We fit small assembly lines to electronics and lamp makers' benches, each to its own site. We need a benchtop machine that dispenses glue on four parts at once, as one-needle machines hold up the lines.

1. Volume: 60 a year, built to order.
2. Travel: 300 x 300 x 100 mm for each of the four needles.
3. Load: fixture and parts up to 10 kg; the vertical axis carries 5 kg.
4. Speed: 400 mm/s level, 150 mm/s vertical. Each needle repeats within 0.1 mm.
5. Trays hold parts 86 mm apart, give or take 2 mm by site. We must set the spacing on site, and level each tip over 10 mm.
6. Our fixtures bolt down with M4 screws on a 25 mm grid.
7. Glue comes in 300 cc barrels, 57 mm across and rated 7 bar, fed at up to 5 bar. Tips have Luer hubs.
8. Each head's dot must be adjustable while it runs. If air or power fails, the glue stops.
9. Site supply: 230 V by a lead with a C13 connector; filtered air of 6 to 10 bar in 8 mm tube.
10. Room: 800 x 800 mm of bench and 900 mm of height, with everything that moves or hangs. At most 50 kg, for two people to lift.
11. Glue drips daily. It must not reach any guide below the work.
12. An emergency stop cuts power to motion and glue. Releasing it restarts nothing, and nothing may sink.
13. Price aim: 8,000 euros a machine.
14. The maker is a small sheet-metal and machine shop. One-off tools may cost 3,000 euros in all, and squareness must not depend on a fitter's skill.

# The design

**What the loads come to**

The table with its 10 kg load weighs about 12 kg. The cross-travelling head is an estimate: 9 kg empty, 1.5 kg of glue and the 5 kg allowance, so 16 kg. Of that, 8 kg also moves vertically. Reaching 400 mm/s within 40 mm takes 0.4² / (2 x 0.04) = 2 m/s². The head then needs 16 x 2 = 32 N, plus some 10 N of drag.

**Choosing what moves**

| Choice | Taken | Rejected, and why |
|---|---|---|
| Frame | Fixed bridge on two columns, moving table | Arm on one column: the same beam, loaded 375 mm out, lets the needles drop about 0.37 mm |
| Level drives | Toothed belt | Ball screw of 10 mm lead: 400 mm/s needs 2,400 rpm, where a stepper is weak |
| Vertical drive | Ball screw | Belt: at most 125 N at standstill, against 79 N of weight |
| Motors | Steppers without encoders | Servos: dearer, and the steppers' force is enough |
| Glue shut-off | Needle valve at each tip | Pressure pulses to the barrel: glue standing 470 mm above an open tip still pushes with about 5 kPa |
| Barrels | On the cross carriage | On the vertical slide: their weight would load the screw and brake |

The price aim decides the motors and favours belts.

**A bridge that resists twist**

The head hangs in front of the beam, so twist matters more than sag. Taking 160 N at 150 mm gives 24 N m. An H section, 124 high and 80 deep, has two 12 mm flanges 112 mm apart. Each is screwed to the columns and takes 24 / 0.112 = 214 N as a beam on edge. Treated as simply supported over 450 mm, it bends 0.012 mm. That twist lowers the needles, 194 mm ahead, by about 0.04 mm.

The columns are 25 x 80 bar. With 62 N shared between them at 269 mm above the deck, each sways 31 x 269³ / (3 x 69,000 x 104,000) = 0.03 mm. A 15 mm bar would sway 0.13 mm and use up the whole allowance.

**One belt axis, used twice**

Both level axes have the same bed: two 15 mm profile rails, 400 long and 62 apart, with four blocks. A 20-tooth pulley of 3 mm pitch moves the belt 60 mm a turn. At 500 mm/s the motor turns at 500 rpm and gives about 0.6 N m. On a 9.55 mm radius that is just over 62 N, against the 42 N needed.

The idler runs in a fork that a screw draws back, with two more screws to lock it. Polyurethane buffers stand 1 mm past each end of travel.

**A vertical axis held by a brake**

The 12 x 10 ball screw gives 0.4 x 2π x 0.9 / 0.010 = 226 N at 200 mm/s. Lifting 8 kg at 2 m/s² takes 95 N. Without power the weight turns the screw with 79 x 0.010 / 2π = 0.13 N m, and the spring brake holds 1 N m.

One rail with two blocks, 50 mm apart, guides the slide. The needles hang 145 mm ahead of it, so each block sees 79 x 145 / 50 = 229 N, against a rating of 4.61 kN.

**Stopping glue close to the tip**

Air at 5 bar on 189 mm² lifts each needle with 94 N, against some 43 N of spring at the full 1.5 mm. Without air the spring still presses 33 N. Seal drag and glue pressure are estimated at 23 N, so the valve should shut.

A knurled screw through the cylinder's top limits the lift from 0 to 1.5 mm in two turns. Glue that passes the rod seal drains out below the needle's guide.

**Matching four tips to a tray**

A bar with two T-slots carries the valves. Each holder runs on a slider keyed into the upper slot, so it stays square while the spacing changes. A height screw stands on the slider's tongue and levels the tip before two screws lock both settings.

**Keeping drips off the guides**

A fixed steel cover spans the table's rails. The saddle reaches round under its skirts and rises outside them to carry the table. The skirts hang into gutters in the saddle with 1.5 mm of clearance, so a drip has no straight way in.

**Stop, cables and air**

The stop button drops two force-guided relays in series, which feed drivers, brake and solenoids. Only the start button pulls them in again, and only if both have dropped. An unguided relay could hide a welded contact, so the board must be laid out for a guided type whose pins no unguided one shares, and inspection must read the type. The model has only the bare board yet.

A drag chain on the beam takes four cables and three 6 mm air tubes to the head. Two regulators each feed two barrels, through a splitter with a 5.5 bar relief valve. The third feeds the valve air.

**What this shop can make sixty of**

| Pieces | Material | Process |
|---|---|---|
| Shell, walls, tray, covers | steel DC01, mostly 1.52 mm | laser, folds where needed, powder coat; walls welded in |
| Frame plate, side frames | aluminium 6061-T6, 10 and 16 mm | routed, edge threads in a jig |
| Beam | aluminium 6063-T6 | extruded, sawn, seats milled |
| Columns | aluminium 6061-T6 | milled from flat bar, powder coat |
| Carriages, Z parts, bar, holders, rack | aluminium 6061-T6 | milled, anodised |
| Chain and regulator brackets | steel S355, 3.04 mm | laser, one fold |
| Valve yoke, air cylinder | aluminium 6061-T6 | turned, milled, anodised |
| Glue body, seat, tip nut | stainless 303 | turned, passivated |
| Needle | stainless 420 | turned, hardened, ground |
| Piston, needle guides | brass C360 | turned |

The beam takes the one-off tool money, as an extrusion die. Milled from solid it would start as a 12 kg block and end near 3.5 kg. Nearly everything else is cut, folded or turned from stock. Guides, motors, screw, most electronics, regulators and barrels are bought.

**Squareness from pins, then build and service**

Pairs of 4 mm pins, each pair in a hole and a slot, locate beam, Z plate, screw supports, yoke, bar and table. One 5 mm dowel places each column. To square the axes, the fitter pushes each rail against one edge of its milled seat, rests the cross carriage's shoulder on its upper blocks, pushes the shoulders of saddle and vertical slide against the sides of theirs and tightens screws. Without shoulders, the 0.2 mm of play round the block screws, some 36 mm from the middle, could turn table and valve bar by 0.2 / 36 = 0.0056. That is 1.1 mm over the table's 200 mm, and 1.4 mm over the 258 mm between the outer needles.

1. Screw the frame together; fit the table's rails, motor and belt.
2. Add the shell, saddle, cover and table.
3. Build the beam with its drive, add the columns and set the bridge down.
4. Build the vertical axis on the carriage, then bar, valves and barrels.
5. Fit air sets, electrics, hoses and covers.

A lid in the head cover's left side gives access for grease with the barrels in place. A key through the left column reaches the cross belt's tension screw.

**Check against the brief**

- Volume: met in method; no piece made for the machine needs a mould or casting.
- Travel: the axes give 300 x 300 x 100 mm, but it is missed for work that reaches the table's rear edge, which can touch the air tubes at the back of the travel. The nearest tube hangs to 60 mm above the table, while work may stand up to 108 mm high under the raised tips. How to shorten the tubes without a kink, in the 55 mm left under the beam, has to be worked out and tried. The model has the long ones, and the machine can't be released with them.
- Loads: met by the sums above for drives, brake and vertical guide. The head's 24 N m puts 24 / 0.062 = 387 N on each cross rail, shared by two blocks of 4.61 kN. The table's 118 N rests on four such blocks.
- Speed: met on calculated force, with 500 and 200 mm/s available. Repeat within 0.1 mm: to be tested.
- Spacing: met; at 88 mm the sliders span 304 mm, and the 316 mm bar backs them fully once the row is moved 4 mm to the right. Levelling: met, 13 mm.
- Fixture threads: met. 6 x 8 = 48 M4 threads lie on the 25 mm grid. The table has one groove only, between the two middle rows: grooves 37.5 mm before and behind the middle would take the place of 2 x 8 = 16 threads.
- Barrels and Luer tips: met, with 57 mm bores in the rack and a Luer taper on each seat. Feed pressure: met at 5 bar; relief opens at 5.5 bar, under the barrels' 7. Whether its 400 l/min keeps them below that if a regulator fails on a 10 bar line has to be worked out.
- Dot adjustment: missed, for want of a guard. The controller must be ordered with a program that lets the pendant trim each valve's opening time during a run; the parts list doesn't name it yet. The knob works while a valve dispenses with the axes at rest; it is on the moving head, so not during travel. A hand there can be crushed when the axes start: an interlocked guard must keep hands out, within the 800 x 800 x 900 mm of room, and stop the axes but not the valves when it opens. Its frame, door and switch have to be worked out, with the front panel outside it and a place there for the pendant, which hangs beside the head's path. The model doesn't have this guard, and the machine can't be released without it. Shut-off without air or power: to be tested.
- Mains: met; a C14 inlet takes the C13 connector and feeds a 230 V supply. Air: missed as drawn. There are three 8 mm inlets rated 10 bar, one for each regulator, so an 8 mm distributor with its tubes must come in the box to branch the site's line. It isn't in the model yet.
- Room: met without the guard, about 710 wide, 700 deep and 785 high with travel and hoses. With the guard on and its door open: to be checked.
- Mass: estimated at 44 kg from similar machines, but the pieces add up to about 48 kg; to be weighed. The guard's four sides and top, at most 4 x 0.8 x 0.9 + 0.8 x 0.8 = 3.5 m² of 3 mm polycarbonate at 3.6 kg/m², add up to 13 kg before any frame. That makes 48 + 13 = 61 kg, over the 50, so it must lift off and be carried separately; whether the limit may be kept that way is still to be asked of the buyer.
- Drips: cover as described; to be tested in use.
- Emergency stop: open until the relay board is laid out with its relays; then to be tested on every machine.
- Price: not costed; parts and shop hours have to be priced against the 8,000 euros before release. Steppers, belts, one rail size and a shared axis layout serve it.
- One-off tools: not costed; only the beam needs a die, which together with the thread jig has to be quoted within 3,000 euros. Squareness: met. Pins, rail seats and shoulders set the axes, the table and the valve bar, so the fitter squares nothing by indicator.

Trade-offs I accept:

- Lost steps go unnoticed until the next homing, and can break the 0.1 mm; how often to home stays open until the repeat test.
- The upper beam screws' counterbores leave 1.25 mm of wall under the columns' tops.
- At full lift the stroke screw keeps only 2.8 mm of thread.
- The outer needles stand 258 mm apart over a 200 mm table, so four-part fixtures overhang its sides.
- Valve yoke, cylinder and glue body are a matched set, so they are replaced together.

design.py (build123d, millimetres) builds the pieces and their assembly, and ends with product, the parts list, where each made piece names the folder of its shop programs. Its other words: bodies: what moves as one, the first standing still; joins: how the copies of a body hold; joints: a tree, each at 0 in the pose drawn; stops: copies that meet at the end of a range; loops: pins that close a linkage; couples: gears, screws, belts and cables; springs: their two ends; cables: drawn only; order: each copy with the way it comes from, and how far; show: about six seconds of the product at work; carries: the load of its use; yearly: how many are made in a year; spec: the ratings, loads, sizes and flows of such a product; drives: what moves each axis; tools: tool points with their payload; unit: two parts of one bought reducer or screw; tolerances: datums, sizes and fits that matter, by piece. Part 1 of 5:

FILE: design.py
"""Four-head benchtop glue dispensing robot: fixed gantry, moving table, 300 x 300 x 100 mm of travel."""

import functools
import math

from build123d import *


# ---------------------------------------------------------------- shop standards
SHEET, BEND_R = 1.52, 1.5
BRACKET_T, BRACKET_R, STRIP_T = 3.04, 4.5, 1.9  # heavier gauges, for what a hand may lean on
CORNER = SHEET + BEND_R  # outside radius of a bend
SETBACK = CORNER + 0.5  # where two flanges meet, each ends clear of the other's bend
EDGE_BREAK = 0.3  # where a hand meets a cut edge: brushed on sheet, chamfered on the mill
G14, G18 = 13.16, 9.73  # ISO 228 pipe threads G1/4 and G1/8
PITCH = {3: 0.5, 4: 0.7, 5: 0.8, 6: 1, 8: 1.25, G18: 0.907, G14: 1.337}
CORE = {3: 2.5, 4: 3.3, 5: 4.2, 6: 5, 8: 6.8, G14: 11.8}
CLEAR = {3: 3.4, 4: 4.5, 5: 5.5, 6: 6.6, 8: 9}
HEAD_BORE = {3: 6, 4: 8, 5: 9.5, 6: 11}
CLINCH_HOLE = {3: 4.2, 4: 5.4}
DOWEL, DOWEL_TIGHT, DOWEL_FREE = 5, 4.98, 5.02
PIN, PIN_TIGHT, PIN_FREE, PIN_L, PIN_IN, PIN_SLOT = 4, 3.98, 4.02, 12, 7, 2  # locating pins, pressed into one piece; a hole and a slot in the other

# ---------------------------------------------------------------- base
BASE_W, BASE_FRONT, BASE_BACK = 500, -280, 275
FOOT_H, FRAME_H, BED_T = 20, 97, 10
FLOOR = FOOT_H + SHEET
BED = FLOOR + FRAME_H + BED_T
DECK = BED + SHEET
LIP_TOP, LEAN, NOSE_R = 30, 25, 20
NOSE_Y = BASE_FRONT + (DECK - LIP_TOP) * math.tan(math.radians(LEAN))
DECK_FRONT = NOSE_Y + (NOSE_R + SHEET) * math.tan(math.radians(45 - LEAN / 2))
PLATE_W, PLATE_FRONT = 491, -219  # frame plate under the deck
FRAME_X, FRAME_T, FRAME_FRONT, FRAME_BACK = 221, 16, -255, 270  # side frames
FRAME_SCREWS, FRAME_WINDOWS, FRAME_WINDOW = (-195, -47, 101, 249), (-121, 27, 175), (124, 61)
FEET_Y = (-235, 255)
TRAY_FLANGE, TRAY_LIP, TRAY_SCREW_Z, TRAY_SCREWS_Y, REAR_SCREWS_X = 20, 9, 32, (-200, -16, 240), (-190, 0, 190)
VENTS, VENT_PITCH, VENT, VENT_AT = 12, 10, (60, 4), (140, -150)  # air inlet in the tray
SIDE_GROMMETS = [(1, 205, 84), (1, 135, 84), (-1, 170, 80)]  # side, y, z
SMALL_GROMMET, LARGE_GROMMET = 12, 20

PANEL_W, PANEL_H, PANEL_UP, PANEL_WINDOW = 484, 80, 43, (456, 58)
PANEL_SCREWS = [(x, y) for x in (-236, 0, 236) for y in (-35, 35)]
HEADS = 4
SWITCH_X, SWITCH_ROW = [-106 + 41.5 * k for k in range(HEADS)], 15
START_X, STOP_X, LEGEND_T, ROCKER_X, ROCKER_CUT = -168, 81, 0.5, 154, (22, 28.5)
PANEL_EARTH, DECK_EARTH = (120, 20), (58, -150)  # flush studs under the paint
SLOPE = Pos(0, BASE_FRONT, LIP_TOP) * Rot(90 - LEAN, 0, 0) * Pos(0, PANEL_UP, 0)
PANEL = SLOPE * Pos(0, 0, SHEET)

REAR_Z, INLET_X, INLET_CUT, EARTH_X, FAN_X, FAN_PITCH, SOCKET_X = 74, 175, (27.5, 32), 135, 75, 50, -125  # rear cover
REAR_CONDUITS_X, BEAM_CONDUITS_X, CONDUIT_D = (-74, -46), (-42, -14, -94), 15
FAN_T, LUG_T, WASHER_T, UNIT_FOOT, TRAY_EARTH = 25, 1.6, 0.8, 3, (124, 229)
EARTH_BAR_AT, EARTH_BAR_HOLES = (145, 200), [(-34, 0), (34, 0)]
SUPPLY_AT, SUPPLY_HOLES = (135, 70), [(x, y) for x in (-25, 25) for y in (-75, 75)]  # electrics on the tray
SUPPLY_SCREW_IN = 4  # a longer screw would reach live parts
DRIVERS_AT, DRIVER_HOLES = [(-168, y) for y in (-80, 45, 170)], [(0, -56), (0, 56)]
CONTROLLER_AT, CONTROLLER_HOLES = (0, 30), [(x, y) for x in (-45, 45) for y in (-76, 76)]
BOARD_AT, BOARD, BOARD_T, BOARD_LIFT = (-20, -118), (140, 114), 1.6, 8
BOARD_HOLES = [(x, y) for x in (-65, 0, 65) for y in (-52, 52)]
BOARD_PLUGS = {"supply": (58, 40), "driver 1": (-61, 40), "driver 2": (-47, 40), "driver 3": (-33, 40), "reset": (58, -6), "controller": (58, -20), "fan": (58, -34),
               "stop": (46, -47), "outputs": (32, -34), "solenoids": (32, -20), "brake": (28, -47), **{f"head {k + 1}": (-54 + 18 * k, -42) for k in range(HEADS)}}
PLUG_PITCH = {"supply": 7.62, "stop": 3.96, "reset": 3, "fan": 2.5}  # Phoenix GMSTB, JST VH, Molex Micro-Fit and JST XH: none takes another's plug

# ---------------------------------------------------------------- belt axis, the same on X and Y: x along it, z up from its bed
TRAVEL, AXIS_HALF = 300, 212
RAIL_L, RAIL_W, RAIL_H, RAIL_PITCH, RAIL_SINK, RAIL_Y, SEAT_DEPTH = 400, 15, 10, 40, 4.5, 31, 1  # miniature profile rail 15
BLOCK_W, BLOCK_H, BLOCK_HOLES, BLOCK_X = 32, 16, [(x, y) for x in (-10, 10) for y in (-12.5, 12.5)], 23.5
BLOCK_TOP = BLOCK_H - SEAT_DEPTH
BLOCKS = [(x, y) for x in (-BLOCK_X, BLOCK_X) for y in (-RAIL_Y, RAIL_Y)]
CARRIAGE_L, CARRIAGE_TOP, TUNNEL_W, TUNNEL_TOP, BLOCK_SINK = 90, 30.5, 30, 26, 3
MOTOR_W, MOTOR_L, MOTOR_PILOT, MOTOR_FLANGE, SHAFT_D = 56.4, 56, 38.1, 5, 8  # NEMA 23
MOTOR_HOLES, MOTOR_PLUG = [(x, y) for x in (-23.57, 23.57) for y in (-23.57, 23.57)], (34, 0, -48)
BRAKE_PLUG, SHAFT_FLAT, HUB_D, HUB_SCREW_Z = (34, 8, -62), 3.5, 16, -13
BELT_PITCH, BELT_W, BELT_Z, TEETH, PULLEY_X = 3, 15, 10.5, 20, 189  # HTD 3M
PITCH_R = BELT_PITCH * TEETH / (2 * math.pi)
LAND_R, BACK_R, TOOTH_H = PITCH_R - 0.38, PITCH_R + 0.8, 1.1
END_T, END_W, END_H, END_SINK = 13, 92, 32.5, 5
BUFFER_AT, SENSOR_Y, SENSOR_Z, SENSOR_HOLES, SENSOR_FOOT, SENSOR_LEAD = (24, 23), 31, 16, (-9, 9), 1.5, (0, -7, 3.5)
FLAG_HOLES, FLAG_RISE, FLAG_REACH, FLAG_W = (-6.5, 6.5), 9, 9, 22
FORK_W, FORK_NOSE, FORK_LUG, FORK_TAIL, FORK_SUNK, FORK_GAP, FORK_H = 24, -8, 12.5, 21, 5, 2 * BELT_Z + 0.2, 30
FORK_SCREWS, FORK_SLIDE, FORK_TOP, NUT_PLATE = [(16.5, -7), (16.5, 7)], 4, FORK_H - FORK_SUNK, (9, FORK_W)
IDLER_BEARING, IDLER_SHOULDER, IDLER_SPAN = (5, 6.9, 11, 5), 9.5, 9  # bearing 685: bore, inner ring, outside, width; the pulley's bore between the two, and its length
AXLE_D, AXLE_TIGHT = 4.99, 4.97  # 5 g6: it slides through the standing inner rings, and is pressed into the fork alone
SHIM_D, SHIM_BORE, SPACER_COLLAR, SPACER_NOSE = 6.8, 5.1, 9, 0.9
ANCHOR_L, ANCHOR_BACK, ANCHOR_LOW, ANCHOR_GROOVES, GROOVE_W, GROOVE_DEPTH = 44, -6, 1, 14, 2.4, 1.3
ANCHOR_SCREWS, CLAMP_SCREWS, CLAMP_SCREW_Z, CLAMP_T, CLAMP_RELIEF = [(-16, 1), (16, 1)], (-9, 9), 22.3, 4, 1.1

# ---------------------------------------------------------------- table
Y_MID, Y_COVER_W, SKIRT_Z, COVER_FOOT, COVER_SCREW_X = 23, 134, 11, 13.5, 41
Y_COVER_HALF = AXIS_HALF + END_T + 2 + SHEET
COVER_SCREWS = [(x, y) for x in (-COVER_SCREW_X, COVER_SCREW_X) for y in (-236, 236)]
SADDLE_W, RISER_T, RISER_TOP, WING_Y, WING_LOW, WING_TOP, GUTTER_W = 156, 8, 35.5, 52, 5.5, 9.5, 11
TABLE_W, TABLE_L, TABLE_T, TABLE_GRID = 200, 150, 10, 25
TABLE_GROOVES, TABLE_GROOVE = (0,), (10, 3)  # between two rows of fixture threads
RISER_Y = (SADDLE_W - RISER_T) / 2
TABLE_SCREWS, TABLE_PINS = [(x, s * RISER_Y) for x in (-25, 25) for s in (-1, 1)], [(TABLE_GRID / 2, s * RISER_Y) for s in (-1, 1)]
Y_AXIS = Plane((0, Y_MID, BED), (0, -1, 0), (0, 0, 1)).location
Y_SLIDE = Y_AXIS * Pos(TRAVEL / 2, 0, 0)

# ---------------------------------------------------------------- gantry
COLUMN_T, GANTRY_FRONT, GANTRY_D = 25, 195, 80
COLUMN_X, COLUMN_Y = (BASE_W - COLUMN_T) / 2, GANTRY_FRONT + GANTRY_D / 2
COLUMN_SCREWS, COLUMN_R, DOWEL_IN, DOWEL_DEPTH, DOWEL_SEAT = (-30, -10, 10, 30), 0.5, 6.5, 11, 8
BEAM_L, BEAM_H, BEAM_Z, FLANGE_T, BEAM_BED = BASE_W - 2 * COLUMN_T, 124, 399, 12, 229
BEAM_TOP = BEAM_Z + BEAM_H / 2
FLANGE_MID = (BEAM_H - FLANGE_T) / 2
BEAM_THREAD, BEAM_SCREWS = 5, [(y, BEAM_Z + z) for y in (205, 234) for z in (-FLANGE_MID, FLANGE_MID)]
BEAM_PINS = [(220, BEAM_Z + z) for z in (-FLANGE_MID, FLANGE_MID)]
STRIP_W, NOTCH_L, NOTCH_D, NOTCH_R, BEAM_SINK = 82, 28, 34.5, 5, 7
HOOD_H, HOOD_D, HOOD_SCREWS_X = 98, 38, (-180, 40, 200)  # cover behind the beam
HOOD_Y = BASE_BACK + HOOD_D / 2
ARM_Y, ARM_T, ARM_TOP, BLOCK_SHOULDER = 45.5, 7, 37, 2
HEAD_X = -5
X_AXIS = Plane((0, BEAM_BED, BEAM_Z), (-1, 0, 0), (0, -1, 0)).location
X_SLIDE = X_AXIS * Pos(-HEAD_X, 0, 0)

LINK, LINK_W, LINK_H, LINK_WALL, LINK_TURN, LINK_STOP, CHAIN_END = 30, 38, 18, 1.5, 45, 60, 24
CHAIN_X, CHAIN_Y, CHAIN_SCREWS, CHAIN_SCREW_X = -171, 256, (-8, 8), 17
LINK_ANGLES = [0] * 11 + [45, 90, 135] + [180] * 4
RESTING_LINKS = 8  # these never leave the beam
CHAIN_PINS = [(CHAIN_X + LINK * sum(math.cos(math.radians(a)) for a in LINK_ANGLES[:k]), CHAIN_Y,
               BEAM_TOP + LINK_H / 2 + LINK * sum(math.sin(math.radians(a)) for a in LINK_ANGLES[:k])) for k in range(len(LINK_ANGLES) + 1)]
SHELF_X, SHELF_Z, SHELF_W, SHELF_SCREWS = CHAIN_PINS[-1][0] - CHAIN_SCREW_X - HEAD_X, CHAIN_PINS[-1][2] - LINK_H / 2, 34, (-16, -32)

# ---------------------------------------------------------------- head: x from its middle, heights from the bench
HEAD_W, HEAD_FRONT, HEAD_BACK, HEAD_LOW, HEAD_TOP, HEAD_R = 87, 100, BEAM_BED - ARM_TOP, 308, 623, 14
Z_PLATE_T, Z_DOWN, Z_UP = 12, 40, 60
Z_BED, Z_PLATE_MID = HEAD_BACK - Z_PLATE_T, HEAD_BACK - Z_PLATE_T / 2
Z_PLATE_SCREWS, Z_PLATE_SINK, Z_MOUNT_SINK = [(a * BLOCK_X, BEAM_Z + b * ARM_Y) for a in (-1, 1) for b in (-1, 1)], 5, 4
Z_COVER_SCREWS, Z_SLOT_W, Z_SLOT_TOP = (322, 500, 605), 14, 428
HATCH_AT, HATCH, LID_AT, LID = (148, 483), (52, 78), (148, 488.5), (62, 115)  # for grease, in the cover's left side: y and z
LID_SCREWS = [(LID_AT[0], LID_AT[1] + z) for z in (-51.5, 51.5)]
Z_RAIL_L, Z_RAIL_MID, Z_BLOCKS = 200, 421, (386, 436)  # Z drive
SLIDE_T, SLIDE_TOP, SLIDE_SHOULDER, SLIDE_FORK, SLIDE_HALF = 10, 459, 405, 362, (18, 24, 39)
SLIDE_BACK, SLIDE_MID, SLIDE_SINK = Z_BED - BLOCK_TOP, Z_BED - BLOCK_TOP - SLIDE_T / 2, 3.5
SCREW_Y, LEAD = 136, 10
REACH = Z_BED - SCREW_Y
FOOT_BLOCK, FOOT_BLOCK_SCREWS, FOOT_BLOCK_PIN = (32, 10), (-5, 5), 12
NUT_Z, NUT_D, NUT_FLANGE, NUT_HOLES = 376, 24, 10, [(16 * math.cos(math.radians(a)), 16 * math.sin(math.radians(a))) for a in (45, 135, 225, 315)]
NUT_BRACKET, NUT_BRACKET_SCREWS = (52, 15, 20), [(x, z) for x in (-20, 20) for z in (5, 15)]
HOUSING_Z, HOUSING_H, HOUSING_W, HOUSING_GAP, HOUSING_FLOOR, LEG_X, LEG_PIN_Z = 470, 19.7, 82, 54, 4, 35, 4
THRUST_Z, THRUST_D, THRUST_T, TAIL_D, TAIL_T, TAIL_FLOOR = HOUSING_Z + HOUSING_FLOOR, 26, 8, 19, 6, 3  # bearings 7000 and 698
RETAINER_Z, RETAINER, RETAINER_HOLES = THRUST_Z + 2 * THRUST_T, (44, 32, 4), [(x, y) for x in (-17, 17) for y in (-8, 8)]
COUPLING_Z, COUPLING_SCREWS = 499.5, (4.5, 20.5)
MOTOR_Z, MOTOR_PLATE_T, MOTOR_PLATE_PIN = 533, 10, 24
SPINDLE_PINS = [(LEG_X, HOUSING_Z + LEG_PIN_Z), (FOOT_BLOCK_PIN, HEAD_LOW + FOOT_BLOCK[1] / 2), (MOTOR_PLATE_PIN, MOTOR_Z - MOTOR_PLATE_T / 2)]  # a pair each: x and z
Z_SENSOR, Z_FLAG, Z_LEAD_HOLE, Z_WINDOW = (-34, 455), 391, (-19, 507), (0, 587, 28, 28)
YOKE_W, YOKE_T, YOKE_WEB, YOKE_Z, YOKE_H, YOKE_SCREWS = 114, 10, 12, 310, 30, (7, 21)
YOKE_ARM_X, YOKE_PIN_Z, BAR_PIN_X = (YOKE_W - YOKE_T) / 2, 14, 48

BAR_L, BAR_H, BAR_T, BAR_Y, BAR_Z, BAR_SCREWS, BAR_SINK = 316, 46, 15, 70, 328, (-36, 0, 36), 5.5
T_SLOTS, T_MOUTH, T_LIP, T_ROOM = (-13, 13), 5.6, 2.5, (8.6, 5.5)  # for DIN 557 M5 square nuts
VALVE_PITCH, VALVE_Y, VALVE_Z, HOLDER_SLOT_X = 86, 35, 311, 41
VALVES_X = [HEAD_X - HOLDER_SLOT_X + VALVE_PITCH * (k - 1.5) for k in range(HEADS)]
HOLDER_END, HOLDER_T, HOLDER_Z, HOLDER_BLOCK, HOLDER_BLOCK_Z, HOLDER_NOSE = 51, 8, (-6, 49), 30, (3, 43), -10
HOLDER_SLIDE, HOLDER_SINK, HOLDER_LEDGE = (-3, 10), 6, 8
SLIDER_T, SLIDER_Z, SLIDER_KEY, KEY_GAP, KEY_PLAY = 4, (-3, 37), 2, 8, 0.06  # behind each holder, keyed into the upper slot
TONGUE_X, TONGUE_W, TONGUE_H, TONGUE_Z, GUIDEWAY_TOP = 20.5, 8, 6, (2, 28), 41  # its upright tongue guides the holder, whose height screw stands on it
BAR_FACE, SLOTS_Z = BAR_Y - VALVE_Y, [BAR_Z - VALVE_Z + z for z in T_SLOTS]  # from the valve
HOLDER_BACK = BAR_FACE - SLIDER_T

RACK_T, RACK_D, BARREL_PITCH, BARREL_Y, BARREL_D, RACK_TAIL = 12, 42, 90, 62, 57, 200
BARRELS_X = [BARREL_PITCH * (k - 1.5) for k in range(HEADS)]
STRAP_L, STRAP_D, STRAP_SCREW, STRAP_GAP, RACK_SCREWS = 87, 34, 34.5, 0.5, (-34, 34)
BARREL_Z, BARREL_L, CAP_Z, CAP_H, CAP_THREAD, CAP_NECK = 500, 205.5, 696, 18, 11, 24
MANIFOLD_Y, MANIFOLD_SCREWS, STATIONS = 175, (-31, 31), [12 * (k - 1.5) for k in range(HEADS)]
MANIFOLD_HALF, MANIFOLD_H, MANIFOLD_FOOT, MANIFOLD_OUTLETS = 25, 20, (-10, 5), (6, 15)
SPLITTERS_X, SPLITTER_Z, SPLITTER_T, SPLITTER_SCREWS, SPLITTER_PORTS, RELIEF_AT = (-20, 20), 613, 20, (-7, 7), (-13, 13), (0, 13, -15)

# ---------------------------------------------------------------- needle valve: heights from the top of its fluid body
VALVE_D, VALVE_FLATS, STEM_H, RING_H, NECK_H, NECK_D = 26, 22, 54, 8, 9, 16
SPIGOT, RELIEF, THREAD_DEPTH, CORE_DEPTH, SEAL_DEPTH = 6, 2, 7.5, 9.5, 1.2
CYLINDER_THREAD, BODY_THREAD, SEAT_THREAD, NUT_THREAD = 18, 14, 10, 12  # all of 1 mm pitch
CYLINDER_H, CYLINDER_BORE, CYLINDER_DEPTH, AIR_PORT_Z, AIR_PORT_X = 43, 16, 31.5, 13.5, 12
BODY_D, BODY_H, CHAMBER_D, CHAMBER_TOP, GLUE_PORT_Z, GLUE_PORT_X, GLUE_FLAT = 20, 39, 8, -13, -16.5, 8, 16
GUIDE_D, GUIDE_L, GLAND_L, ROD_BORE, NEEDLE_D = 6.5, 6, 2, 4.5, 3.96
VALVE_SCREWS, VALVE_THREAD, WEEP_Z, WEEP_D = (15, 29), 8.5, 7, 7
NOSE, NOSE_D, DRAIN_D, DRAIN_SLOT, LOWER_GUIDE_Z = 8.7, 10, 7, 3, -3.5  # glue that passes the rod seal leaves here, below the guide
DRAIN_HOLE, DRAIN_HOLE_Z, GLAND_FLOOR = 2.2, -8.2, -11.8
AIR_PORT_FACE, GLUE_THREAD, THROAT_D, SEAT_FLATS, GUIDE_BORE, NEEDLE_NECK = 10, 7.5, 4.2, 18, 4, 2.3
COLLAR_H, SEAT_BORE, SEAT_DEPTH_V, OUTLET_D, LUER_Z, LUER_L = 3, 5.2, 14, 2, -25, 7.5  # ISO 80369-7 Luer taper
TIP_NUT_TOP, TIP_NUT_H, TIP_NUT_D, TIP_NUT_LEDGE, NUT_THREAD_SPAN, TIP_L = -5.5, 26.5, 19, 22, (-6, -13), 25
PISTON_Z, PISTON_H, PISTON_BOSS, STROKE = 71, 6, 10.9, 0.6
PISTON_SLOT = (1.6, 1.4)  # lets the closing air out under the stroke screw, and takes a screwdriver
STROKE_THREAD, STROKE_PITCH, STROKE_CORE, STROKE_BORE, STROKE_BORE_TOP, STROKE_THREAD_Z = 8, 0.75, 7.2, 6.6, 35.2, 37.2  # in the cylinder's crown
STROKE_STEM, STROKE_GROOVE, STROKE_SPAN, STROKE_AIRWAY = 6.5, (4.1, 4, 6), (10.8, 17.2), 2.2  # on the screw, from its tip
KNOB_D, KNOB_Z, CARTRIDGE_D, CARTRIDGE_L, TUBE_BORE, TUBE_IN = 11, (18.5, 27), 7, 7, 4.2, 12
NEEDLE_L, NEEDLE_THREAD, NEEDLE_RELIEF = PISTON_Z + BODY_H + SEAT_DEPTH_V, 5.5, 1.5

# ---------------------------------------------------------------- air supply and pendant
AIR_X, REGULATOR_HALF, BRACKET_Y = 279, 20, 18
REGULATORS = [(1, 226, 291), (1, 180, 190), (-1, 226, 291)]  # side, y, z
BRACKET_H, BRACKET_SCREWS = 50, [(19, -19), (19, 19)]
SLIDE_VALVE_H, SLIDE_GRIPS, SLIDE_GRIP_H, GAUGE_X, COLLET_H, ELBOW_H = 53, (6, 29), 10.5, 22, 2.4, 12
M5_FITTING = ("M5", 5, 4, 10, 14.5, 4)  # thread, its size and length, flats, height, tube
GLUE_STUD, BARREL_STUD = 5, 10  # length of a fitting's thread in steel, and in polypropylene
INLET_FITTING, OUTLET_FITTING = ("G1/4", G14, 8, 15, 29, 8), ("G1/4", G14, 8, 14, 18, 6)
PENDANT_AT, PENDANT_T, PENDANT_H, PENDANT_STUDS, PLUG_L = (-254, -30, 186), 30, 209, (60, 150), 52
STAND_OFF, STAND_W, STAND_Z, SPACER_H = 20, 28, (38, 356), 84
STAND_Y = PENDANT_AT[1] + STAND_W / 2
STAND_SCREWS = [(STAND_Y, STAND_Z[0] + SPACER_H / 2 + 33 * k) for k in (-1, 0, 1)]

# ---------------------------------------------------------------- tubes round the head: points that they pass, and their way there
TUBING, TUBE_STOP, WRAP_D = "#d5d8d6 plastic", 2, 15  # tubes and barrels are translucent
CAP_ARCHES = [[((-85, 196, 665), (-1, -0.3, 0.7)), ((-136, 96, 782), (-0.2, -1, 0))],
              [((-12, 206, 660), (0, 0, 1)), ((-34, 180, 735), (-0.3, -0.7, 1)), ((-49, 96, 782), (-0.05, -1, 0))],
              [((2, 206, 660), (0, 0, 1)), ((-8, 200, 697), (0, -0.4, 1)), ((36, 88, 766), (0.2, -1, 0))],
              [((50, 172, 722), (0.5, -0.6, 1)), ((110, 82, 766), (1, -1, 0))]]
WRAPS = [[((-13, 105, 650), (0, -1, 0)), ((-13, 50, 650), (0, -1, 0)), ((-45, -6, 633), (-1, -0.8, -0.5))],
         [((3, 105, 652), (0, -1, 0)), ((3, 50, 652), (0, -1, 0)), ((-5, -10, 622), (-0.15, -0.9, -1))]]
# Every tube to a valve bows forward, and is still slack with Z at its lowest
CLOSING_SAGS = [[((-150, -70, 555), (-0.6, 0, -1))], [((-116, -68, 535), (-0.1, 0.1, -1))],
                [((-70, -54, 590), (0, -0.6, -1)), ((-42, -62, 520), (0.5, 0.4, -1))], [((-56, -54, 602), (0.3, -0.9, -1)), ((15, -58, 520), (1, 0.4, -0.9))]]
OPENING_SAGS = [[((-72, -80, 520), (-0.65, 0, -1))], [((-18, -84, 510), (-0.1, 0, -1))], [((8, -80, 510), (0.15, 0, -1))],
                [((10, -68, 548), (0.5, -0.3, -1)), ((70, -66, 485), (1, 0.4, -1))]]
GLUE_LOOPS = [[((-172, -6, 434), (-0.7, -0.5, -0.8)), ((-189, 4, 390), (0.1, 0.25, -1)), ((-145, 6, 352), (1, 0, -0.5)), ((-112, 16, 319), (0, 0.6, -1))],
              [((-56, 0, 400), (0, -0.7, -1)), ((-30, -28, 335), (0.4, 0, -1)), ((-22, 10, 296), (-0.3, 1, -0.2))],
              [((62, -2, 425), (0.7, -0.7, -0.8)), ((122, -16, 360), (0, 0.1, -1)), ((98, 4, 304), (-1, 0.3, -0.6)), ((64, 18, 295), (-1, 0.9, 0))],
              [((186, 46, 400), (0.7, -0.1, -0.8)), ((212, 38, 345), (0, -0.1, -1)), ((160, 35, 296), (-1, 0, -0.1))]]
AIR_SLACK, SLACK_X, SLACK_TOP = [(264, 188, 324), (257, 205, 332), (250, 237, 316)], (-43, -60, -100), 316  # loops under the beam: y, lowest and highest z of each

UP, DOWN, LEFT, RIGHT, FRONT, BACK = (0, 0, 1), (0, 0, -1), (-1, 0, 0), (1, 0, 0), (0, -1, 0), (0, 1, 0)
SIDES = (-1, 1)
CUT = Mode.SUBTRACT


# ================================================================ features that many pieces share
def facing(point, way):
    """A place at point whose z axis looks along way."""
    return Plane(point, x_dir=BACK if way[0] else RIGHT, z_dir=way).location


def slab(xs, ys, zs, mode=Mode.ADD):
    with Locations((min(xs), min(ys), min(zs))):
        Box(*(abs(b - a) for a, b in (xs, ys, zs)), align=Align.MIN, mode=mode)


def boss(points, way, d, length, mode=Mode.ADD):
    with Locations(*[facing(p, way) for p in points]):
        Cylinder(d / 2, length, align=(Align.CENTER, Align.CENTER, Align.MIN), mode=mode)


def disc(d, low, high, mode=Mode.ADD):
    boss([(0, 0, low)], UP, d, high - low, mode)


def drilled(points, way, d, depth):
    boss(points, way, d, depth, CUT)


def tapped(points, way, size, depth):
    """Blind threads, drilled three pitches deeper."""
    drilled(points, way, size, depth)
    drilled(points, way, CORE[size], depth + 3 * PITCH[size])


def counterbored(points, way, size, through, sink):
    drilled(points, way, CLEAR[size], through)
    drilled(points, way, HEAD_BORE[size], sink)


def countersunk(points, size, through):
    """From above, for ISO 10642 heads."""
    with Locations(*points):
        CounterSinkHole(CLEAR[size] / 2, 1.12 * size, through, 90)


def outline(corners, plane=Plane.XY):
    """A sketch through corners (x, y) or (x, y, radius)."""
    area = sum(a[0] * b[1] - a[1] * b[0] for a, b in zip(corners, [*corners[1:], corners[0]]))
    with BuildSketch(plane) as sketch:
        Polygon(*[c[:2] for c in corners[::1 if area > 0 else -1]], align=None)
        for x, y, radius in (c for c in corners if len(c) == 3):
            fillet(sketch.vertices().sort_by_distance((x, y, 0))[0], radius)
    return sketch.sketch


def both_sides(half):
    """The corners of one half, and their mirror images about x = 0."""
    return [*half, *[(-c[0], *c[1:]) for c in reversed(half)]]


def pad(points, size, radius, low, high, mode=Mode.ADD):
    """Rectangles with round corners, between two heights."""
    with BuildSketch(Plane.XY.offset(low)) as sketch:
        with Locations(*points):
            RectangleRounded(*size, radius)
    extrude(sketch.sketch, high - low, mode=mode)


def slots(points, length, width, angle, depth, plane=Plane.XY):
    with BuildSketch(plane) as sketch:
        with Locations(*points):
            SlotOverall(length, width, rotation=angle)
    extrude(sketch.sketch, depth, mode=CUT)


def pin_holes(points, way):
    drilled(points, way, PIN_TIGHT, PIN_IN + 1.5)


def pin_seats(points, way):
    """For two pins: a reamed hole, and a slot that points at it."""
    (hole, slot), depth = points, PIN_L - PIN_IN + 0.5
    drilled([hole], way, PIN_FREE, depth)
    drilled([hole], way, PIN - 0.2, depth + 1)
    slots([(0, 0)], PIN_FREE + PIN_SLOT, PIN_FREE, 0, depth, Plane(slot, Vector(slot) - Vector(hole), way))


def hexagon(flats, low, high, mode=Mode.ADD):
    with BuildSketch(Plane.XY.offset(low)) as sketch:
        RegularPolygon(flats / 2, 6, major_radius=False)
    extrude(sketch.sketch, high - low, mode=mode)


def turned(profile, mode=Mode.ADD):
    """A round body about z from corners (diameter, z)."""
    revolve(outline([(c[0] / 2, *c[1:]) for c in profile], Plane.XZ), Axis.Z, mode=mode)


def break_rim(sheet, edge, thickness=SHEET):
    """Chamfers the square edges round both faces of a sheet, its vents and windows; round holes and the cut-outs of snap-in parts stay as cut."""
    if edge:
        normals = {}
        for face in sheet.faces():
            vents = [wire for wire in face.inner_wires() if len({line.geom_type for line in wire.edges()}) > 1]
            for line in (line for wire in (face.outer_wire(), *vents) for line in wire.edges()):
                normals.setdefault(line, []).append(face.normal_at(line @ 0.5))
        chamfer([line for line, pair in normals.items() if len(pair) == 2 and abs(pair[0].dot(pair[1])) < 0.01 and abs(line.length - thickness) > 0.001], edge)


def break_sides(block, axis, edge):
    """Chamfers round the outermost faces of a milled piece, at both ends of the axis."""
    if edge:
        levels = block.faces().filter_by(axis).group_by(axis)
        chamfer([line for face in levels[0] + levels[-1] for line in face.outer_wire().edges()], edge)


def folded(face, plane, start, end, thickness=SHEET):
    """Bent sheet that lies to the left of the line through the corners of one face; a third number is an inside radius."""
    points = [Vector(*c[:2]) for c in face]
    lefts = [Vector(a.Y - b.Y, b.X - a.X).normalized() for a, b in zip(points, points[1:])]
    near, far = [], []
    for corner, point, a, b in zip(face, points, [lefts[0], *lefts], [*lefts, lefts[-1]]):
        other = point + (a + b) * (thickness / (1 + a.dot(b)))
        inside, turn = corner[2] if len(corner) == 3 else BEND_R, a.cross(b).Z
        bent = abs(turn) > 1e-6
        near.append((point.X, point.Y, inside + thickness * (turn > 0))[:2 + bent])
        far.append((other.X, other.Y, inside + thickness * (turn < 0))[:2 + bent])
    extrude(outline(near + far[::-1], plane.offset(start)), end - start)


def rail_holes(length):
    count = length // RAIL_PITCH
    return [RAIL_PITCH * (k - (count - 1) / 2) for k in range(count)]


def axis_bed():
    """Rail seats, motor seat, idler pocket and screw holes of a belt axis, cut into the face at z = 0."""
    pad([(0, s * (RAIL_Y + 0.5)) for s in SIDES], (RAIL_L + 10, RAIL_W + 1), 5, -SEAT_DEPTH, 0, CUT)
    tapped([(x, s * RAIL_Y, -SEAT_DEPTH) for x in rail_holes(RAIL_L) for s in SIDES], DOWN, 3, 5.5)
    drilled([(-PULLEY_X, 0, 0)], DOWN, MOTOR_PILOT + 0.1, BED_T)
    drilled([(x - PULLEY_X, y, 0) for x, y in MOTOR_HOLES], DOWN, 4, BED_T)
    pad([(PULLEY_X + (FORK_NOSE + FORK_TAIL) / 2, 0)], (FORK_TAIL - FORK_NOSE + FORK_SLIDE, FORK_W + 0.3), 3.5, -FORK_SUNK, 0, CUT)
    slots([(PULLEY_X + x, y) for x, y in FORK_SCREWS], CLEAR[4] + FORK_SLIDE, CLEAR[4], 0, -BED_T)
    drilled([(a * (AXIS_HALF + END_T / 2), b * RAIL_Y, 0) for a in SIDES for b in SIDES], DOWN, CLEAR[4], BED_T)
    drilled([(SENSOR_LEAD[2] - AXIS_HALF, SENSOR_Y, 0)], DOWN, CLEAR[4], BED_T)  # the home sensor's lead


def carriage_holes():
    """What saddle and carriage share: holes for the rail blocks, the belt anchor and the home flag."""
    seats = [(x + a, y + b, CARRIAGE_TOP - BLOCK_SINK) for x, y in BLOCKS for a, b in BLOCK_HOLES]
    drilled(seats, DOWN, CLEAR[3], CARRIAGE_TOP)
    drilled(seats, UP, HEAD_BORE[3], CARRIAGE_TOP)
    countersunk([(x, y, CARRIAGE_TOP) for x, y in ANCHOR_SCREWS], 4, CARRIAGE_TOP - TUNNEL_TOP)
    tapped([(-CARRIAGE_L / 2, SENSOR_Y + y, SENSOR_Z + FLAG_RISE) for y in FLAG_HOLES], RIGHT, 3, 6)


def hat_cover(half_length, width, height, foot, skirt):
    """A cover along y: two ends that stand on feet at z = 0, and two skirts that end above them."""
    folded([(-half_length - foot, SHEET), (-half_length, SHEET), (-half_length, height), (half_length, height), (half_length, SHEET), (half_length + foot, SHEET)][::-1],
           Plane.YZ, SETBACK - width / 2, width / 2 - SETBACK)
    folded([(width / 2, skirt), (width / 2, height), (-width / 2, height), (-width / 2, skirt)], Plane.XZ, SETBACK - half_length, half_length - SETBACK)


# ================================================================ base
def make_base_shell(edge=EDGE_BREAK):
    with BuildPart() as shell:
        folded([(BASE_BACK, DECK), (NOSE_Y, DECK, NOSE_R), (BASE_FRONT, LIP_TOP), (BASE_FRONT, FOOT_H)], Plane.YZ, -BASE_W / 2, BASE_W / 2)
        pad([(0, Y_MID)], (END_W + 8, 2 * (AXIS_HALF + END_T + 1)), 3, BED, DECK, CUT)
        drilled([(x, Y_MID + y, DECK) for x, y in COVER_SCREWS], DOWN, CLEAR[5], SHEET)
        drilled([(*DECK_EARTH, DECK)], DOWN, 4, SHEET)
        with BuildSketch(Plane(SLOPE)):
            RectangleRounded(*PANEL_WINDOW, 4)
            with Locations(*PANEL_SCREWS):
                Circle(CLINCH_HOLE[3] / 2)
        extrude(amount=2 * SHEET, both=True, mode=CUT)
        for s in SIDES:
            drilled([(s * COLUMN_X, COLUMN_Y + y, DECK) for y in COLUMN_SCREWS], DOWN, CLEAR[8], SHEET)
            drilled([(s * (COLUMN_X - DOWEL_IN), COLUMN_Y, DECK)], DOWN, DOWEL + 1, SHEET)
        break_rim(shell, edge)
    return shell.part


def side_wall(side, edge):
    """It stands under the shell's edge, and is welded to deck, console and lip; the seam is ground flush."""
    x, inward, lip = side * BASE_W / 2, (-side, 0, 0), BASE_FRONT + SHEET
    nose, knee = NOSE_Y + SHEET * math.tan(math.radians(45 - LEAN / 2)), LIP_TOP - SHEET * math.tan(math.radians(LEAN / 2))
    with BuildPart() as wall:
        extrude(outline([(BASE_BACK, FOOT_H), (BASE_BACK, BED), (nose, BED, NOSE_R), (lip, knee, BEND_R), (lip, FOOT_H)], Plane.YZ.offset(x)), -side * SHEET)
        break_rim(wall, edge)
        drilled([(x, y, TRAY_SCREW_Z) for y in TRAY_SCREWS_Y], inward, 4, SHEET)
        drilled([(x, y, z) for s, y, z in SIDE_GROMMETS if s == side], inward, SMALL_GROMMET, SHEET)
        if side < 0:
            drilled([(x, y, z) for y, z in STAND_SCREWS], inward, CLINCH_HOLE[4], SHEET)
    return wall.part


def make_left_wall(edge=EDGE_BREAK):
    return side_wall(-1, edge)


def make_right_wall(edge=EDGE_BREAK):
    return side_wall(1, edge)


def make_front_panel(edge=EDGE_BREAK):
    with BuildPart() as panel:
        with BuildSketch():
            RectangleRounded(PANEL_W, PANEL_H, 2)
            for d, points in ((3.8, PANEL_SCREWS), (16.2, [(START_X, 0)]), (22.3, [(STOP_X, 0)]),  # IEC 60947-5-1 panel holes
                              (6.2, [(x, SWITCH_ROW) for x in SWITCH_X]), (12.2, [(x, -SWITCH_ROW) for x in SWITCH_X]), (4, [PANEL_EARTH])):
                with Locations(*points):
                    Circle(d / 2, mode=CUT)
            with Locations((ROCKER_X, 0)):
                Rectangle(*ROCKER_CUT, mode=CUT)
        extrude(amount=SHEET)
        break_rim(panel, edge)
    return panel.part


def spread(centres, holes, z):
    return [(x + a, y + b, z) for x, y in centres for a, b in holes]


UNIT_HOLES = spread(DRIVERS_AT, DRIVER_HOLES, FOOT_H) + spread([CONTROLLER_AT], CONTROLLER_HOLES, FOOT_H) + spread([EARTH_BAR_AT], EARTH_BAR_HOLES, FOOT_H)


def make_bottom_tray(edge=EDGE_BREAK):
    half, rim, front = BASE_W / 2 - SHEET, FOOT_H + TRAY_FLANGE, BASE_FRONT + SHEET  # its front rim backs the console's lip
    with BuildPart() as tray:
        folded([(front, FOOT_H + TRAY_LIP), (front, FOOT_H), (BASE_BACK, FOOT_H), (BASE_BACK, rim)], Plane.YZ, SETBACK - half, half - SETBACK)
        folded([(-half, rim), (-half, FOOT_H), (half, FOOT_H), (half, rim)], Plane.XZ, SETBACK - BASE_BACK, -front - SETBACK)
        extrude(outline([(front + CORNER, rim - 8), (front + CORNER + 5, rim), (front + CORNER, rim)], Plane.YZ), half, both=True, mode=CUT)
        for s in SIDES:
            drilled([(s * half, y, TRAY_SCREW_Z) for y in TRAY_SCREWS_Y], (-s, 0, 0), CLINCH_HOLE[3], SHEET)
            drilled([(s * FRAME_X, y, FLOOR) for y in FEET_Y], DOWN, CLEAR[8], SHEET)
        drilled([(x, BASE_BACK, TRAY_SCREW_Z) for x in REAR_SCREWS_X], FRONT, CLINCH_HOLE[3], SHEET)
        drilled([(*TRAY_EARTH, FLOOR)], DOWN, 4, SHEET)
        drilled(spread([SUPPLY_AT], SUPPLY_HOLES, FLOOR), DOWN, CLEAR[4], SHEET)
        drilled(UNIT_HOLES, UP, CLINCH_HOLE[4], SHEET)
        drilled(spread([BOARD_AT], BOARD_HOLES, FLOOR), DOWN, CLINCH_HOLE[3], SHEET)
        slots([(VENT_AT[0] + VENT_PITCH * (k - (VENTS - 1) / 2), VENT_AT[1]) for k in range(VENTS)], *VENT, 90, FLOOR)
        break_rim(tray, edge)
    return tray.part


FAN_HOLES = [(a * FAN_PITCH / 2, b * FAN_PITCH / 2) for a in SIDES for b in SIDES]
REAR_SCREWS = [(x, z) for z in (TRAY_SCREW_Z, BED - BED_T / 2) for x in REAR_SCREWS_X]


def make_rear_cover(edge=EDGE_BREAK):
    with BuildPart() as cover:
        with BuildSketch():
            with Locations((0, (FOOT_H + DECK) / 2)):
                RectangleRounded(BASE_W, DECK - FOOT_H, CORNER)
            for d, points in ((4, [*REAR_SCREWS, (EARTH_X, REAR_Z)]), (LARGE_GROMMET, [(x, REAR_Z) for x in REAR_CONDUITS_X]), (16.2, [(SOCKET_X, REAR_Z)]),
                              (CLEAR[4], [(FAN_X + x, REAR_Z + z) for x, z in FAN_HOLES])):
                with Locations(*points):
                    Circle(d / 2, mode=CUT)
            with Locations((INLET_X, REAR_Z)):  # IEC 60320 C14 inlet
                Rectangle(*INLET_CUT, mode=CUT)
            for k in range(-3, 4):  # fan grille
                with Locations((FAN_X, REAR_Z + 7 * k)):
                    SlotOverall(54 - 2 * k * k, 4, mode=CUT)
        extrude(amount=SHEET)
        break_rim(cover, edge)
    return cover.part


def make_frame_plate():
    with BuildPart() as plate:
        pad([(Y_MID - (PLATE_FRONT + BASE_BACK) / 2, 0)], (BASE_BACK - PLATE_FRONT, PLATE_W), 3, -BED_T, 0)
        axis_bed()
        drilled([(y, x, 0) for x, y in COVER_SCREWS], DOWN, 4, BED_T)
        drilled([(Y_MID - DECK_EARTH[1], DECK_EARTH[0], 0)], DOWN, CLEAR[5], BED_T)
        for s in SIDES:
            countersunk([(Y_MID - y, s * FRAME_X, 0) for y in FRAME_SCREWS], 6, BED_T)
            drilled([(Y_MID - COLUMN_Y - y, s * COLUMN_X, 0) for y in COLUMN_SCREWS], DOWN, CLEAR[8], BED_T)
        drilled([(Y_MID - COLUMN_Y, DOWEL_IN - COLUMN_X, 0)], DOWN, DOWEL_FREE, BED_T)
        slots([(Y_MID - COLUMN_Y, COLUMN_X - DOWEL_IN)], DOWEL_FREE + PIN_SLOT, DOWEL_FREE, 90, -DOWEL_SEAT)  # takes up the error in the gantry's span
        tapped([(Y_MID - BASE_BACK, x, -BED_T / 2) for x in REAR_SCREWS_X], RIGHT, 3, 6)
    return plate.part


def make_side_frame():
    with BuildPart() as frame:
        extrude(outline([(FRAME_FRONT, 0), (FRAME_BACK, 0), (FRAME_BACK, FRAME_H), (PLATE_FRONT + 4, FRAME_H), (FRAME_FRONT, 30)]), FRAME_T / 2, both=True)
        pad([(y, FRAME_H / 2) for y in FRAME_WINDOWS], FRAME_WINDOW, 12, -FRAME_T, FRAME_T, CUT)
        tapped([(y, FRAME_H, 0) for y in FRAME_SCREWS], FRONT, 6, 12)
        tapped([(y, 0, 0) for y in FEET_Y], BACK, 8, 21)
    return frame.part


def make_relay_board():
    with BuildPart() as board:
        with BuildSketch():
            Rectangle(*BOARD)
            with Locations(*BOARD_HOLES):
                Circle(CLEAR[3] / 2, mode=CUT)
        extrude(amount=BOARD_T)
    return board.part


def make_pendant_holder(edge=EDGE_BREAK):  # behind the pendant
    web = -BASE_W / 2 - STAND_OFF - PENDANT_AT[0]
    flange = web - SHEET + STAND_OFF
    with BuildPart() as holder:
        folded([(flange, STAND_W), (web - SHEET, STAND_W), (web - SHEET, 0), (22, 0)], Plane.XY, *STAND_Z)
        extrude(outline([(flange, STAND_Z[0]), (22, STAND_Z[0]), (22, PENDANT_AT[2] + 32), (flange, PENDANT_AT[2] + 10)], Plane.XZ), -SHEET, mode=CUT)
        break_rim(holder, edge)
        drilled([(web, y - PENDANT_AT[1], z) for y, z in STAND_SCREWS], LEFT, CLEAR[4], SHEET)
        slots([(0, PENDANT_AT[2] + z + 4) for z in PENDANT_STUDS], 12, 4.6, 90, -SHEET, Plane.XZ)  # keyholes
        drilled([(0, 0, PENDANT_AT[2] + z + 8) for z in PENDANT_STUDS], BACK, 9, SHEET)
    return holder.part


def make_holder_spacer():
    with BuildPart() as spacer:
        pad([(0, SPACER_H / 2)], (STAND_OFF, SPACER_H), 2, 0, STAND_OFF)
        drilled([(0, z - STAND_Z[0], 0) for _, z in STAND_SCREWS], UP, CLEAR[4], STAND_OFF)
    return spacer.part


# ================================================================ belt axes
def make_end_block():
    with BuildPart() as block:
        slab((0, END_T), (-END_W / 2, END_W / 2), (0, END_H))
        tapped([(END_T / 2, s * RAIL_Y, 0) for s in SIDES], UP, 4, 8)
        tapped([(END_T / 2, s * RAIL_Y, END_H) for s in SIDES], DOWN, 4, 8)
        counterbored([(END_T, 0, BELT_Z)], LEFT, 4, END_T, END_SINK)
        drilled([(0, *BUFFER_AT)], RIGHT, 4, END_T)
        tapped([(0, y - SENSOR_Y, SENSOR_Z) for y in SENSOR_HOLES], RIGHT, 3, 6)
    return block.part


def make_idler_fork():
    with BuildPart() as fork:
        pad([((FORK_NOSE + FORK_TAIL) / 2, 0)], (FORK_TAIL - FORK_NOSE, FORK_W), 4, -FORK_SUNK, FORK_TOP)
        slab((FORK_NOSE, FORK_LUG), (-FORK_W, FORK_W), (0, FORK_GAP), CUT)
        disc(AXLE_TIGHT, -FORK_SUNK, FORK_H, CUT)
        drilled([(x, y, -FORK_SUNK) for x, y in FORK_SCREWS], UP, CLEAR[4], FORK_H)
        drilled([(FORK_TAIL, 0, BELT_Z)], LEFT, 4, FORK_TAIL - FORK_LUG)
    return fork.part


SPACER_ENDS = [[(SHIM_D, s * IDLER_SPAN / 2), (SHIM_D, s * (IDLER_SPAN / 2 - SPACER_NOSE)), (SPACER_COLLAR, s * ((IDLER_SPAN - SPACER_COLLAR + SHIM_D) / 2 - SPACER_NOSE))] for s in SIDES]


def make_idler_spacer():
    """With the inner rings and shims it props the fork's upper cheek under the press, so the balls carry nothing. Its collar centres it in the pulley for the pin."""
    low, high = SPACER_ENDS
    with BuildPart() as spacer:
        turned([(SHIM_BORE, -IDLER_SPAN / 2), *low, *high[::-1], (SHIM_BORE, IDLER_SPAN / 2)])
    return spacer.part


def fork_nut_blank():
    with BuildPart() as blank:
        pad([(FORK_SCREWS[0][0], 0)], NUT_PLATE, 2, 0, BRACKET_T)
    return blank.part


def make_fork_nut_plate():
    with BuildPart() as plate:
        add(fork_nut_blank())
        drilled([(x, y, 0) for x, y in FORK_SCREWS], UP, 4, BRACKET_T)
    return plate.part


GROOVES_X = [BELT_PITCH * (k - (ANCHOR_GROOVES - 1) / 2) for k in range(ANCHOR_GROOVES)]
GROOVE_TOP = BELT_Z + BELT_W / 2
CLAMP_BAND = (GROOVE_TOP - BELT_W - 0.3, GROOVE_TOP + 0.3)


def make_belt_anchor():
    with BuildPart() as anchor:
        slab((-ANCHOR_L / 2, ANCHOR_L / 2), (ANCHOR_BACK, LAND_R), (ANCHOR_LOW, TUNNEL_TOP))
        slots([(x, 0) for x in GROOVES_X], 2 * GROOVE_TOP + GROOVE_W, GROOVE_W, 90, GROOVE_DEPTH, Plane.XZ.offset(-LAND_R))
        tapped([(x, y, TUNNEL_TOP) for x, y in ANCHOR_SCREWS], DOWN, 4, 9)
        tapped([(x, LAND_R, CLAMP_SCREW_Z) for x in CLAMP_SCREWS], FRONT, 3, 7)
    return anchor.part


def make_belt_clamp():
    with BuildPart() as clamp:
        slab((-ANCHOR_L / 2, ANCHOR_L / 2), (0, CLAMP_T), (ANCHOR_LOW, TUNNEL_TOP - 0.4))
        slab((-ANCHOR_L, ANCHOR_L), (0, CLAMP_RELIEF), CLAMP_BAND, CUT)
        drilled([(x, 0, CLAMP_SCREW_Z) for x in CLAMP_SCREWS], BACK, CLEAR[3], CLAMP_T)
    return clamp.part


def make_home_flag():
    with BuildPart() as flag:
        folded([(-SHEET / 2, FLAG_REACH), (-SHEET / 2, 0), (FLAG_RISE + 5, 0)], Plane.YZ, -FLAG_W / 2, FLAG_W / 2)
        drilled([(x, FLAG_RISE, 0) for x in FLAG_HOLES], UP, CLEAR[3], SHEET)
    return flag.part


def make_y_saddle():
    edge = SADDLE_W / 2
    riser, gutter = edge - RISER_T, edge - RISER_T - GUTTER_W
    half = [(TUNNEL_W / 2, TUNNEL_TOP), (TUNNEL_W / 2, BLOCK_TOP), (WING_Y, BLOCK_TOP), (WING_Y, WING_LOW), (edge, WING_LOW), (edge, RISER_TOP),
            (riser, RISER_TOP), (riser, WING_TOP), (gutter, WING_TOP), (gutter, CARRIAGE_TOP)]
    with BuildPart() as saddle:
        extrude(outline(both_sides(half), Plane.YZ), CARRIAGE_L / 2, both=True)
        carriage_holes()
        slab((-CARRIAGE_L / 2, CARRIAGE_L / 2), (-WING_Y, -RAIL_Y - BLOCK_W / 2), (BLOCK_TOP - BLOCK_SHOULDER, BLOCK_TOP))  # rests against the left blocks
        tapped([(x, y, RISER_TOP) for x, y in TABLE_SCREWS], DOWN, 4, 8.5)
        pin_holes([(x, y, RISER_TOP) for x, y in TABLE_PINS], DOWN)
    return saddle.part

def make_table(edge=EDGE_BREAK):
    with BuildPart() as table:
        pad([(0, 0)], (TABLE_L, TABLE_W), 3, 0, TABLE_T)
        for x in TABLE_GROOVES:
            slab((x - TABLE_GROOVE[0] / 2, x + TABLE_GROOVE[0] / 2), (-TABLE_W, TABLE_W), (TABLE_T - TABLE_GROOVE[1], TABLE_T), CUT)
        drilled([(TABLE_GRID * (a - 2.5), TABLE_GRID * (b - 3.5), 0) for a in range(6) for b in range(8)], UP, 4, TABLE_T)  # fixture threads
        drilled([(2 * TABLE_GRID, s * 3.5 * TABLE_GRID, 0) for s in SIDES], UP, DOWEL_FREE, TABLE_T)  # fixture dowels
        counterbored([(x, y, TABLE_T) for x, y in TABLE_SCREWS], DOWN, 4, TABLE_T, TABLE_T / 2)
        pin_seats([(x, y, 0) for x, y in TABLE_PINS], UP)
        break_sides(table, Axis.Z, edge)
    return table.part


def make_y_cover(edge=EDGE_BREAK):
    with BuildPart() as cover:
        hat_cover(Y_COVER_HALF, Y_COVER_W, END_H, COVER_FOOT, SKIRT_Z - SHEET)
        break_rim(cover, edge)
        drilled([(x, y, 0) for x, y in COVER_SCREWS], UP, 5, SHEET)
    return cover.part


# ================================================================ gantry
def column(side, edge):
    with BuildPart() as post:
        slab((-COLUMN_T / 2, COLUMN_T / 2), (-GANTRY_D / 2, GANTRY_D / 2), (0, BEAM_TOP - DECK))
        fillet(post.edges().filter_by(Axis.X), COLUMN_R)
        tapped([(0, y, 0) for y in COLUMN_SCREWS], UP, 8, 16)
        drilled([(-side * DOWEL_IN, 0, 0)], UP, DOWEL_TIGHT, DOWEL_DEPTH + 2)
        pin_seats([(-side * COLUMN_T / 2, y - COLUMN_Y, z - DECK) for y, z in BEAM_PINS], (side, 0, 0))
        counterbored([(side * COLUMN_T / 2, y - COLUMN_Y, z - DECK) for y, z in BEAM_SCREWS], (-side, 0, 0), BEAM_THREAD, COLUMN_T, BEAM_SINK)
        if side < 0:  # a key reaches the belt's tension screw here
            drilled([(-COLUMN_T / 2, BEAM_BED - BELT_Z - COLUMN_Y, BEAM_Z - DECK)], RIGHT, CLEAR[6], COLUMN_T)
        mounts = [(y + BRACKET_Y + a, z + b) for s, y, z in REGULATORS if s == side for a, b in BRACKET_SCREWS]
        tapped([(side * COLUMN_T / 2, y - COLUMN_Y, z - DECK) for y, z in mounts], (-side, 0, 0), 4, 8.5)
        break_sides(post, Axis.X, edge)
        if edge:  # the counterbores' mouths lie open to the hand
            outside = post.faces().sort_by(Axis((0, 0, 0), (side, 0, 0)))[-1]
            chamfer(outside.edges().filter_by(GeomType.CIRCLE).group_by(SortBy.RADIUS)[-1], edge)
    return post.part


def make_left_column(edge=EDGE_BREAK):
    return column(-1, edge)


def make_right_column(edge=EDGE_BREAK):
    return column(1, edge)


BEAM_FRONT, BEAM_REAR = BEAM_BED - GANTRY_FRONT, BEAM_BED - BASE_BACK
BEAM_SECTION = both_sides([(BEAM_H / 2 - FLANGE_T, -BED_T, 1), (BEAM_H / 2 - FLANGE_T, BEAM_REAR, 0.5), (BEAM_H / 2, BEAM_REAR, 0.5),
                           (BEAM_H / 2, BEAM_FRONT, 0.5), (BEAM_H / 2 - FLANGE_T, BEAM_FRONT, 0.5), (BEAM_H / 2 - FLANGE_T, 0, 1)])


def make_beam():
    with BuildPart() as beam:
        extrude(outline(BEAM_SECTION, Plane.YZ), BEAM_L / 2, both=True)
        axis_bed()
        with BuildSketch(Plane.XZ):  # the cables rise to the drag chain here
            with Locations((BEAM_L / 2, BEAM_REAR)):
                RectangleRounded(2 * NOTCH_L, 2 * NOTCH_D, NOTCH_R)
        extrude(amount=BEAM_H, mode=CUT)
        for s in SIDES:
            tapped([(s * BEAM_L / 2, BEAM_Z - z, BEAM_BED - y) for y, z in BEAM_SCREWS], (-s, 0, 0), BEAM_THREAD, 14)
            pin_holes([(s * BEAM_L / 2, BEAM_Z - z, BEAM_BED - y) for y, z in BEAM_PINS], (-s, 0, 0))
            tapped([(-x, s * FLANGE_MID, BEAM_REAR) for x in HOOD_SCREWS_X], UP, 4, 8)
        drilled([(CHAIN_SCREW_X - CHAIN_X, -BEAM_H / 2, BEAM_BED - CHAIN_Y - y) for y in CHAIN_SCREWS], BACK, 3, FLANGE_T)
    return beam.part


def make_x_cover(edge=EDGE_BREAK):
    with BuildPart() as strip:
        pad([(0, 0)], (BEAM_L - 1, STRIP_W), 1, 0, STRIP_T)
        break_rim(strip, edge, STRIP_T)
        drilled([(a * (AXIS_HALF + END_T / 2), b * RAIL_Y, 0) for a in SIDES for b in SIDES], UP, 5, STRIP_T)
    return strip.part


def make_beam_hood(edge=EDGE_BREAK):
    with BuildPart() as hood:
        hat_cover(HOOD_H / 2, BEAM_L, HOOD_D, (BEAM_H - HOOD_H) / 2, 0.5)
        drilled([(x, s * FLANGE_MID, 0) for x in HOOD_SCREWS_X for s in SIDES], UP, 4.8, SHEET)
        drilled([(x, HOOD_H / 2, HOOD_D / 2) for x in BEAM_CONDUITS_X], FRONT, LARGE_GROMMET, SHEET)
        slots([(PULLEY_X + VENT_PITCH * k, 0) for k in range(-2, 3)], *VENT, 90, -SHEET, Plane.XY.offset(HOOD_D))
        break_rim(hood, edge)
    return hood.part


def make_x_carriage():
    inner, outer = ARM_Y - ARM_T / 2, ARM_Y + ARM_T / 2
    half = [(TUNNEL_W / 2, TUNNEL_TOP), (TUNNEL_W / 2, BLOCK_TOP), (outer, BLOCK_TOP), (outer, ARM_TOP), (inner, ARM_TOP), (inner, CARRIAGE_TOP)]
    with BuildPart() as carriage:
        extrude(outline(both_sides(half), Plane.YZ), CARRIAGE_L / 2, both=True)
        carriage_holes()
        tapped([(a * BLOCK_X, b * ARM_Y, ARM_TOP) for a in SIDES for b in SIDES], DOWN, 4, 10.5)
        pin_holes([(0, s * ARM_Y, ARM_TOP) for s in SIDES], DOWN)
        slab((-CARRIAGE_L / 2, CARRIAGE_L / 2), (-outer, -RAIL_Y - BLOCK_W / 2), (BLOCK_TOP - BLOCK_SHOULDER, BLOCK_TOP))  # lies on the upper blocks
    return carriage.part


def make_chain_bracket():
    with BuildPart() as bracket:
        folded([(CHAIN_Y + LINK_W / 2 - HEAD_BACK, 0), (0, 0, BRACKET_R), (0, SHELF_SCREWS[1] - 8)], Plane.YZ, -SHELF_W / 2, SHELF_W / 2, BRACKET_T)
        drilled([(0, 0, z) for z in SHELF_SCREWS], BACK, CLEAR[4], BRACKET_T)
        drilled([(0, CHAIN_Y + y - HEAD_BACK, 0) for y in CHAIN_SCREWS], DOWN, CLINCH_HOLE[3], BRACKET_T)
    return bracket.part
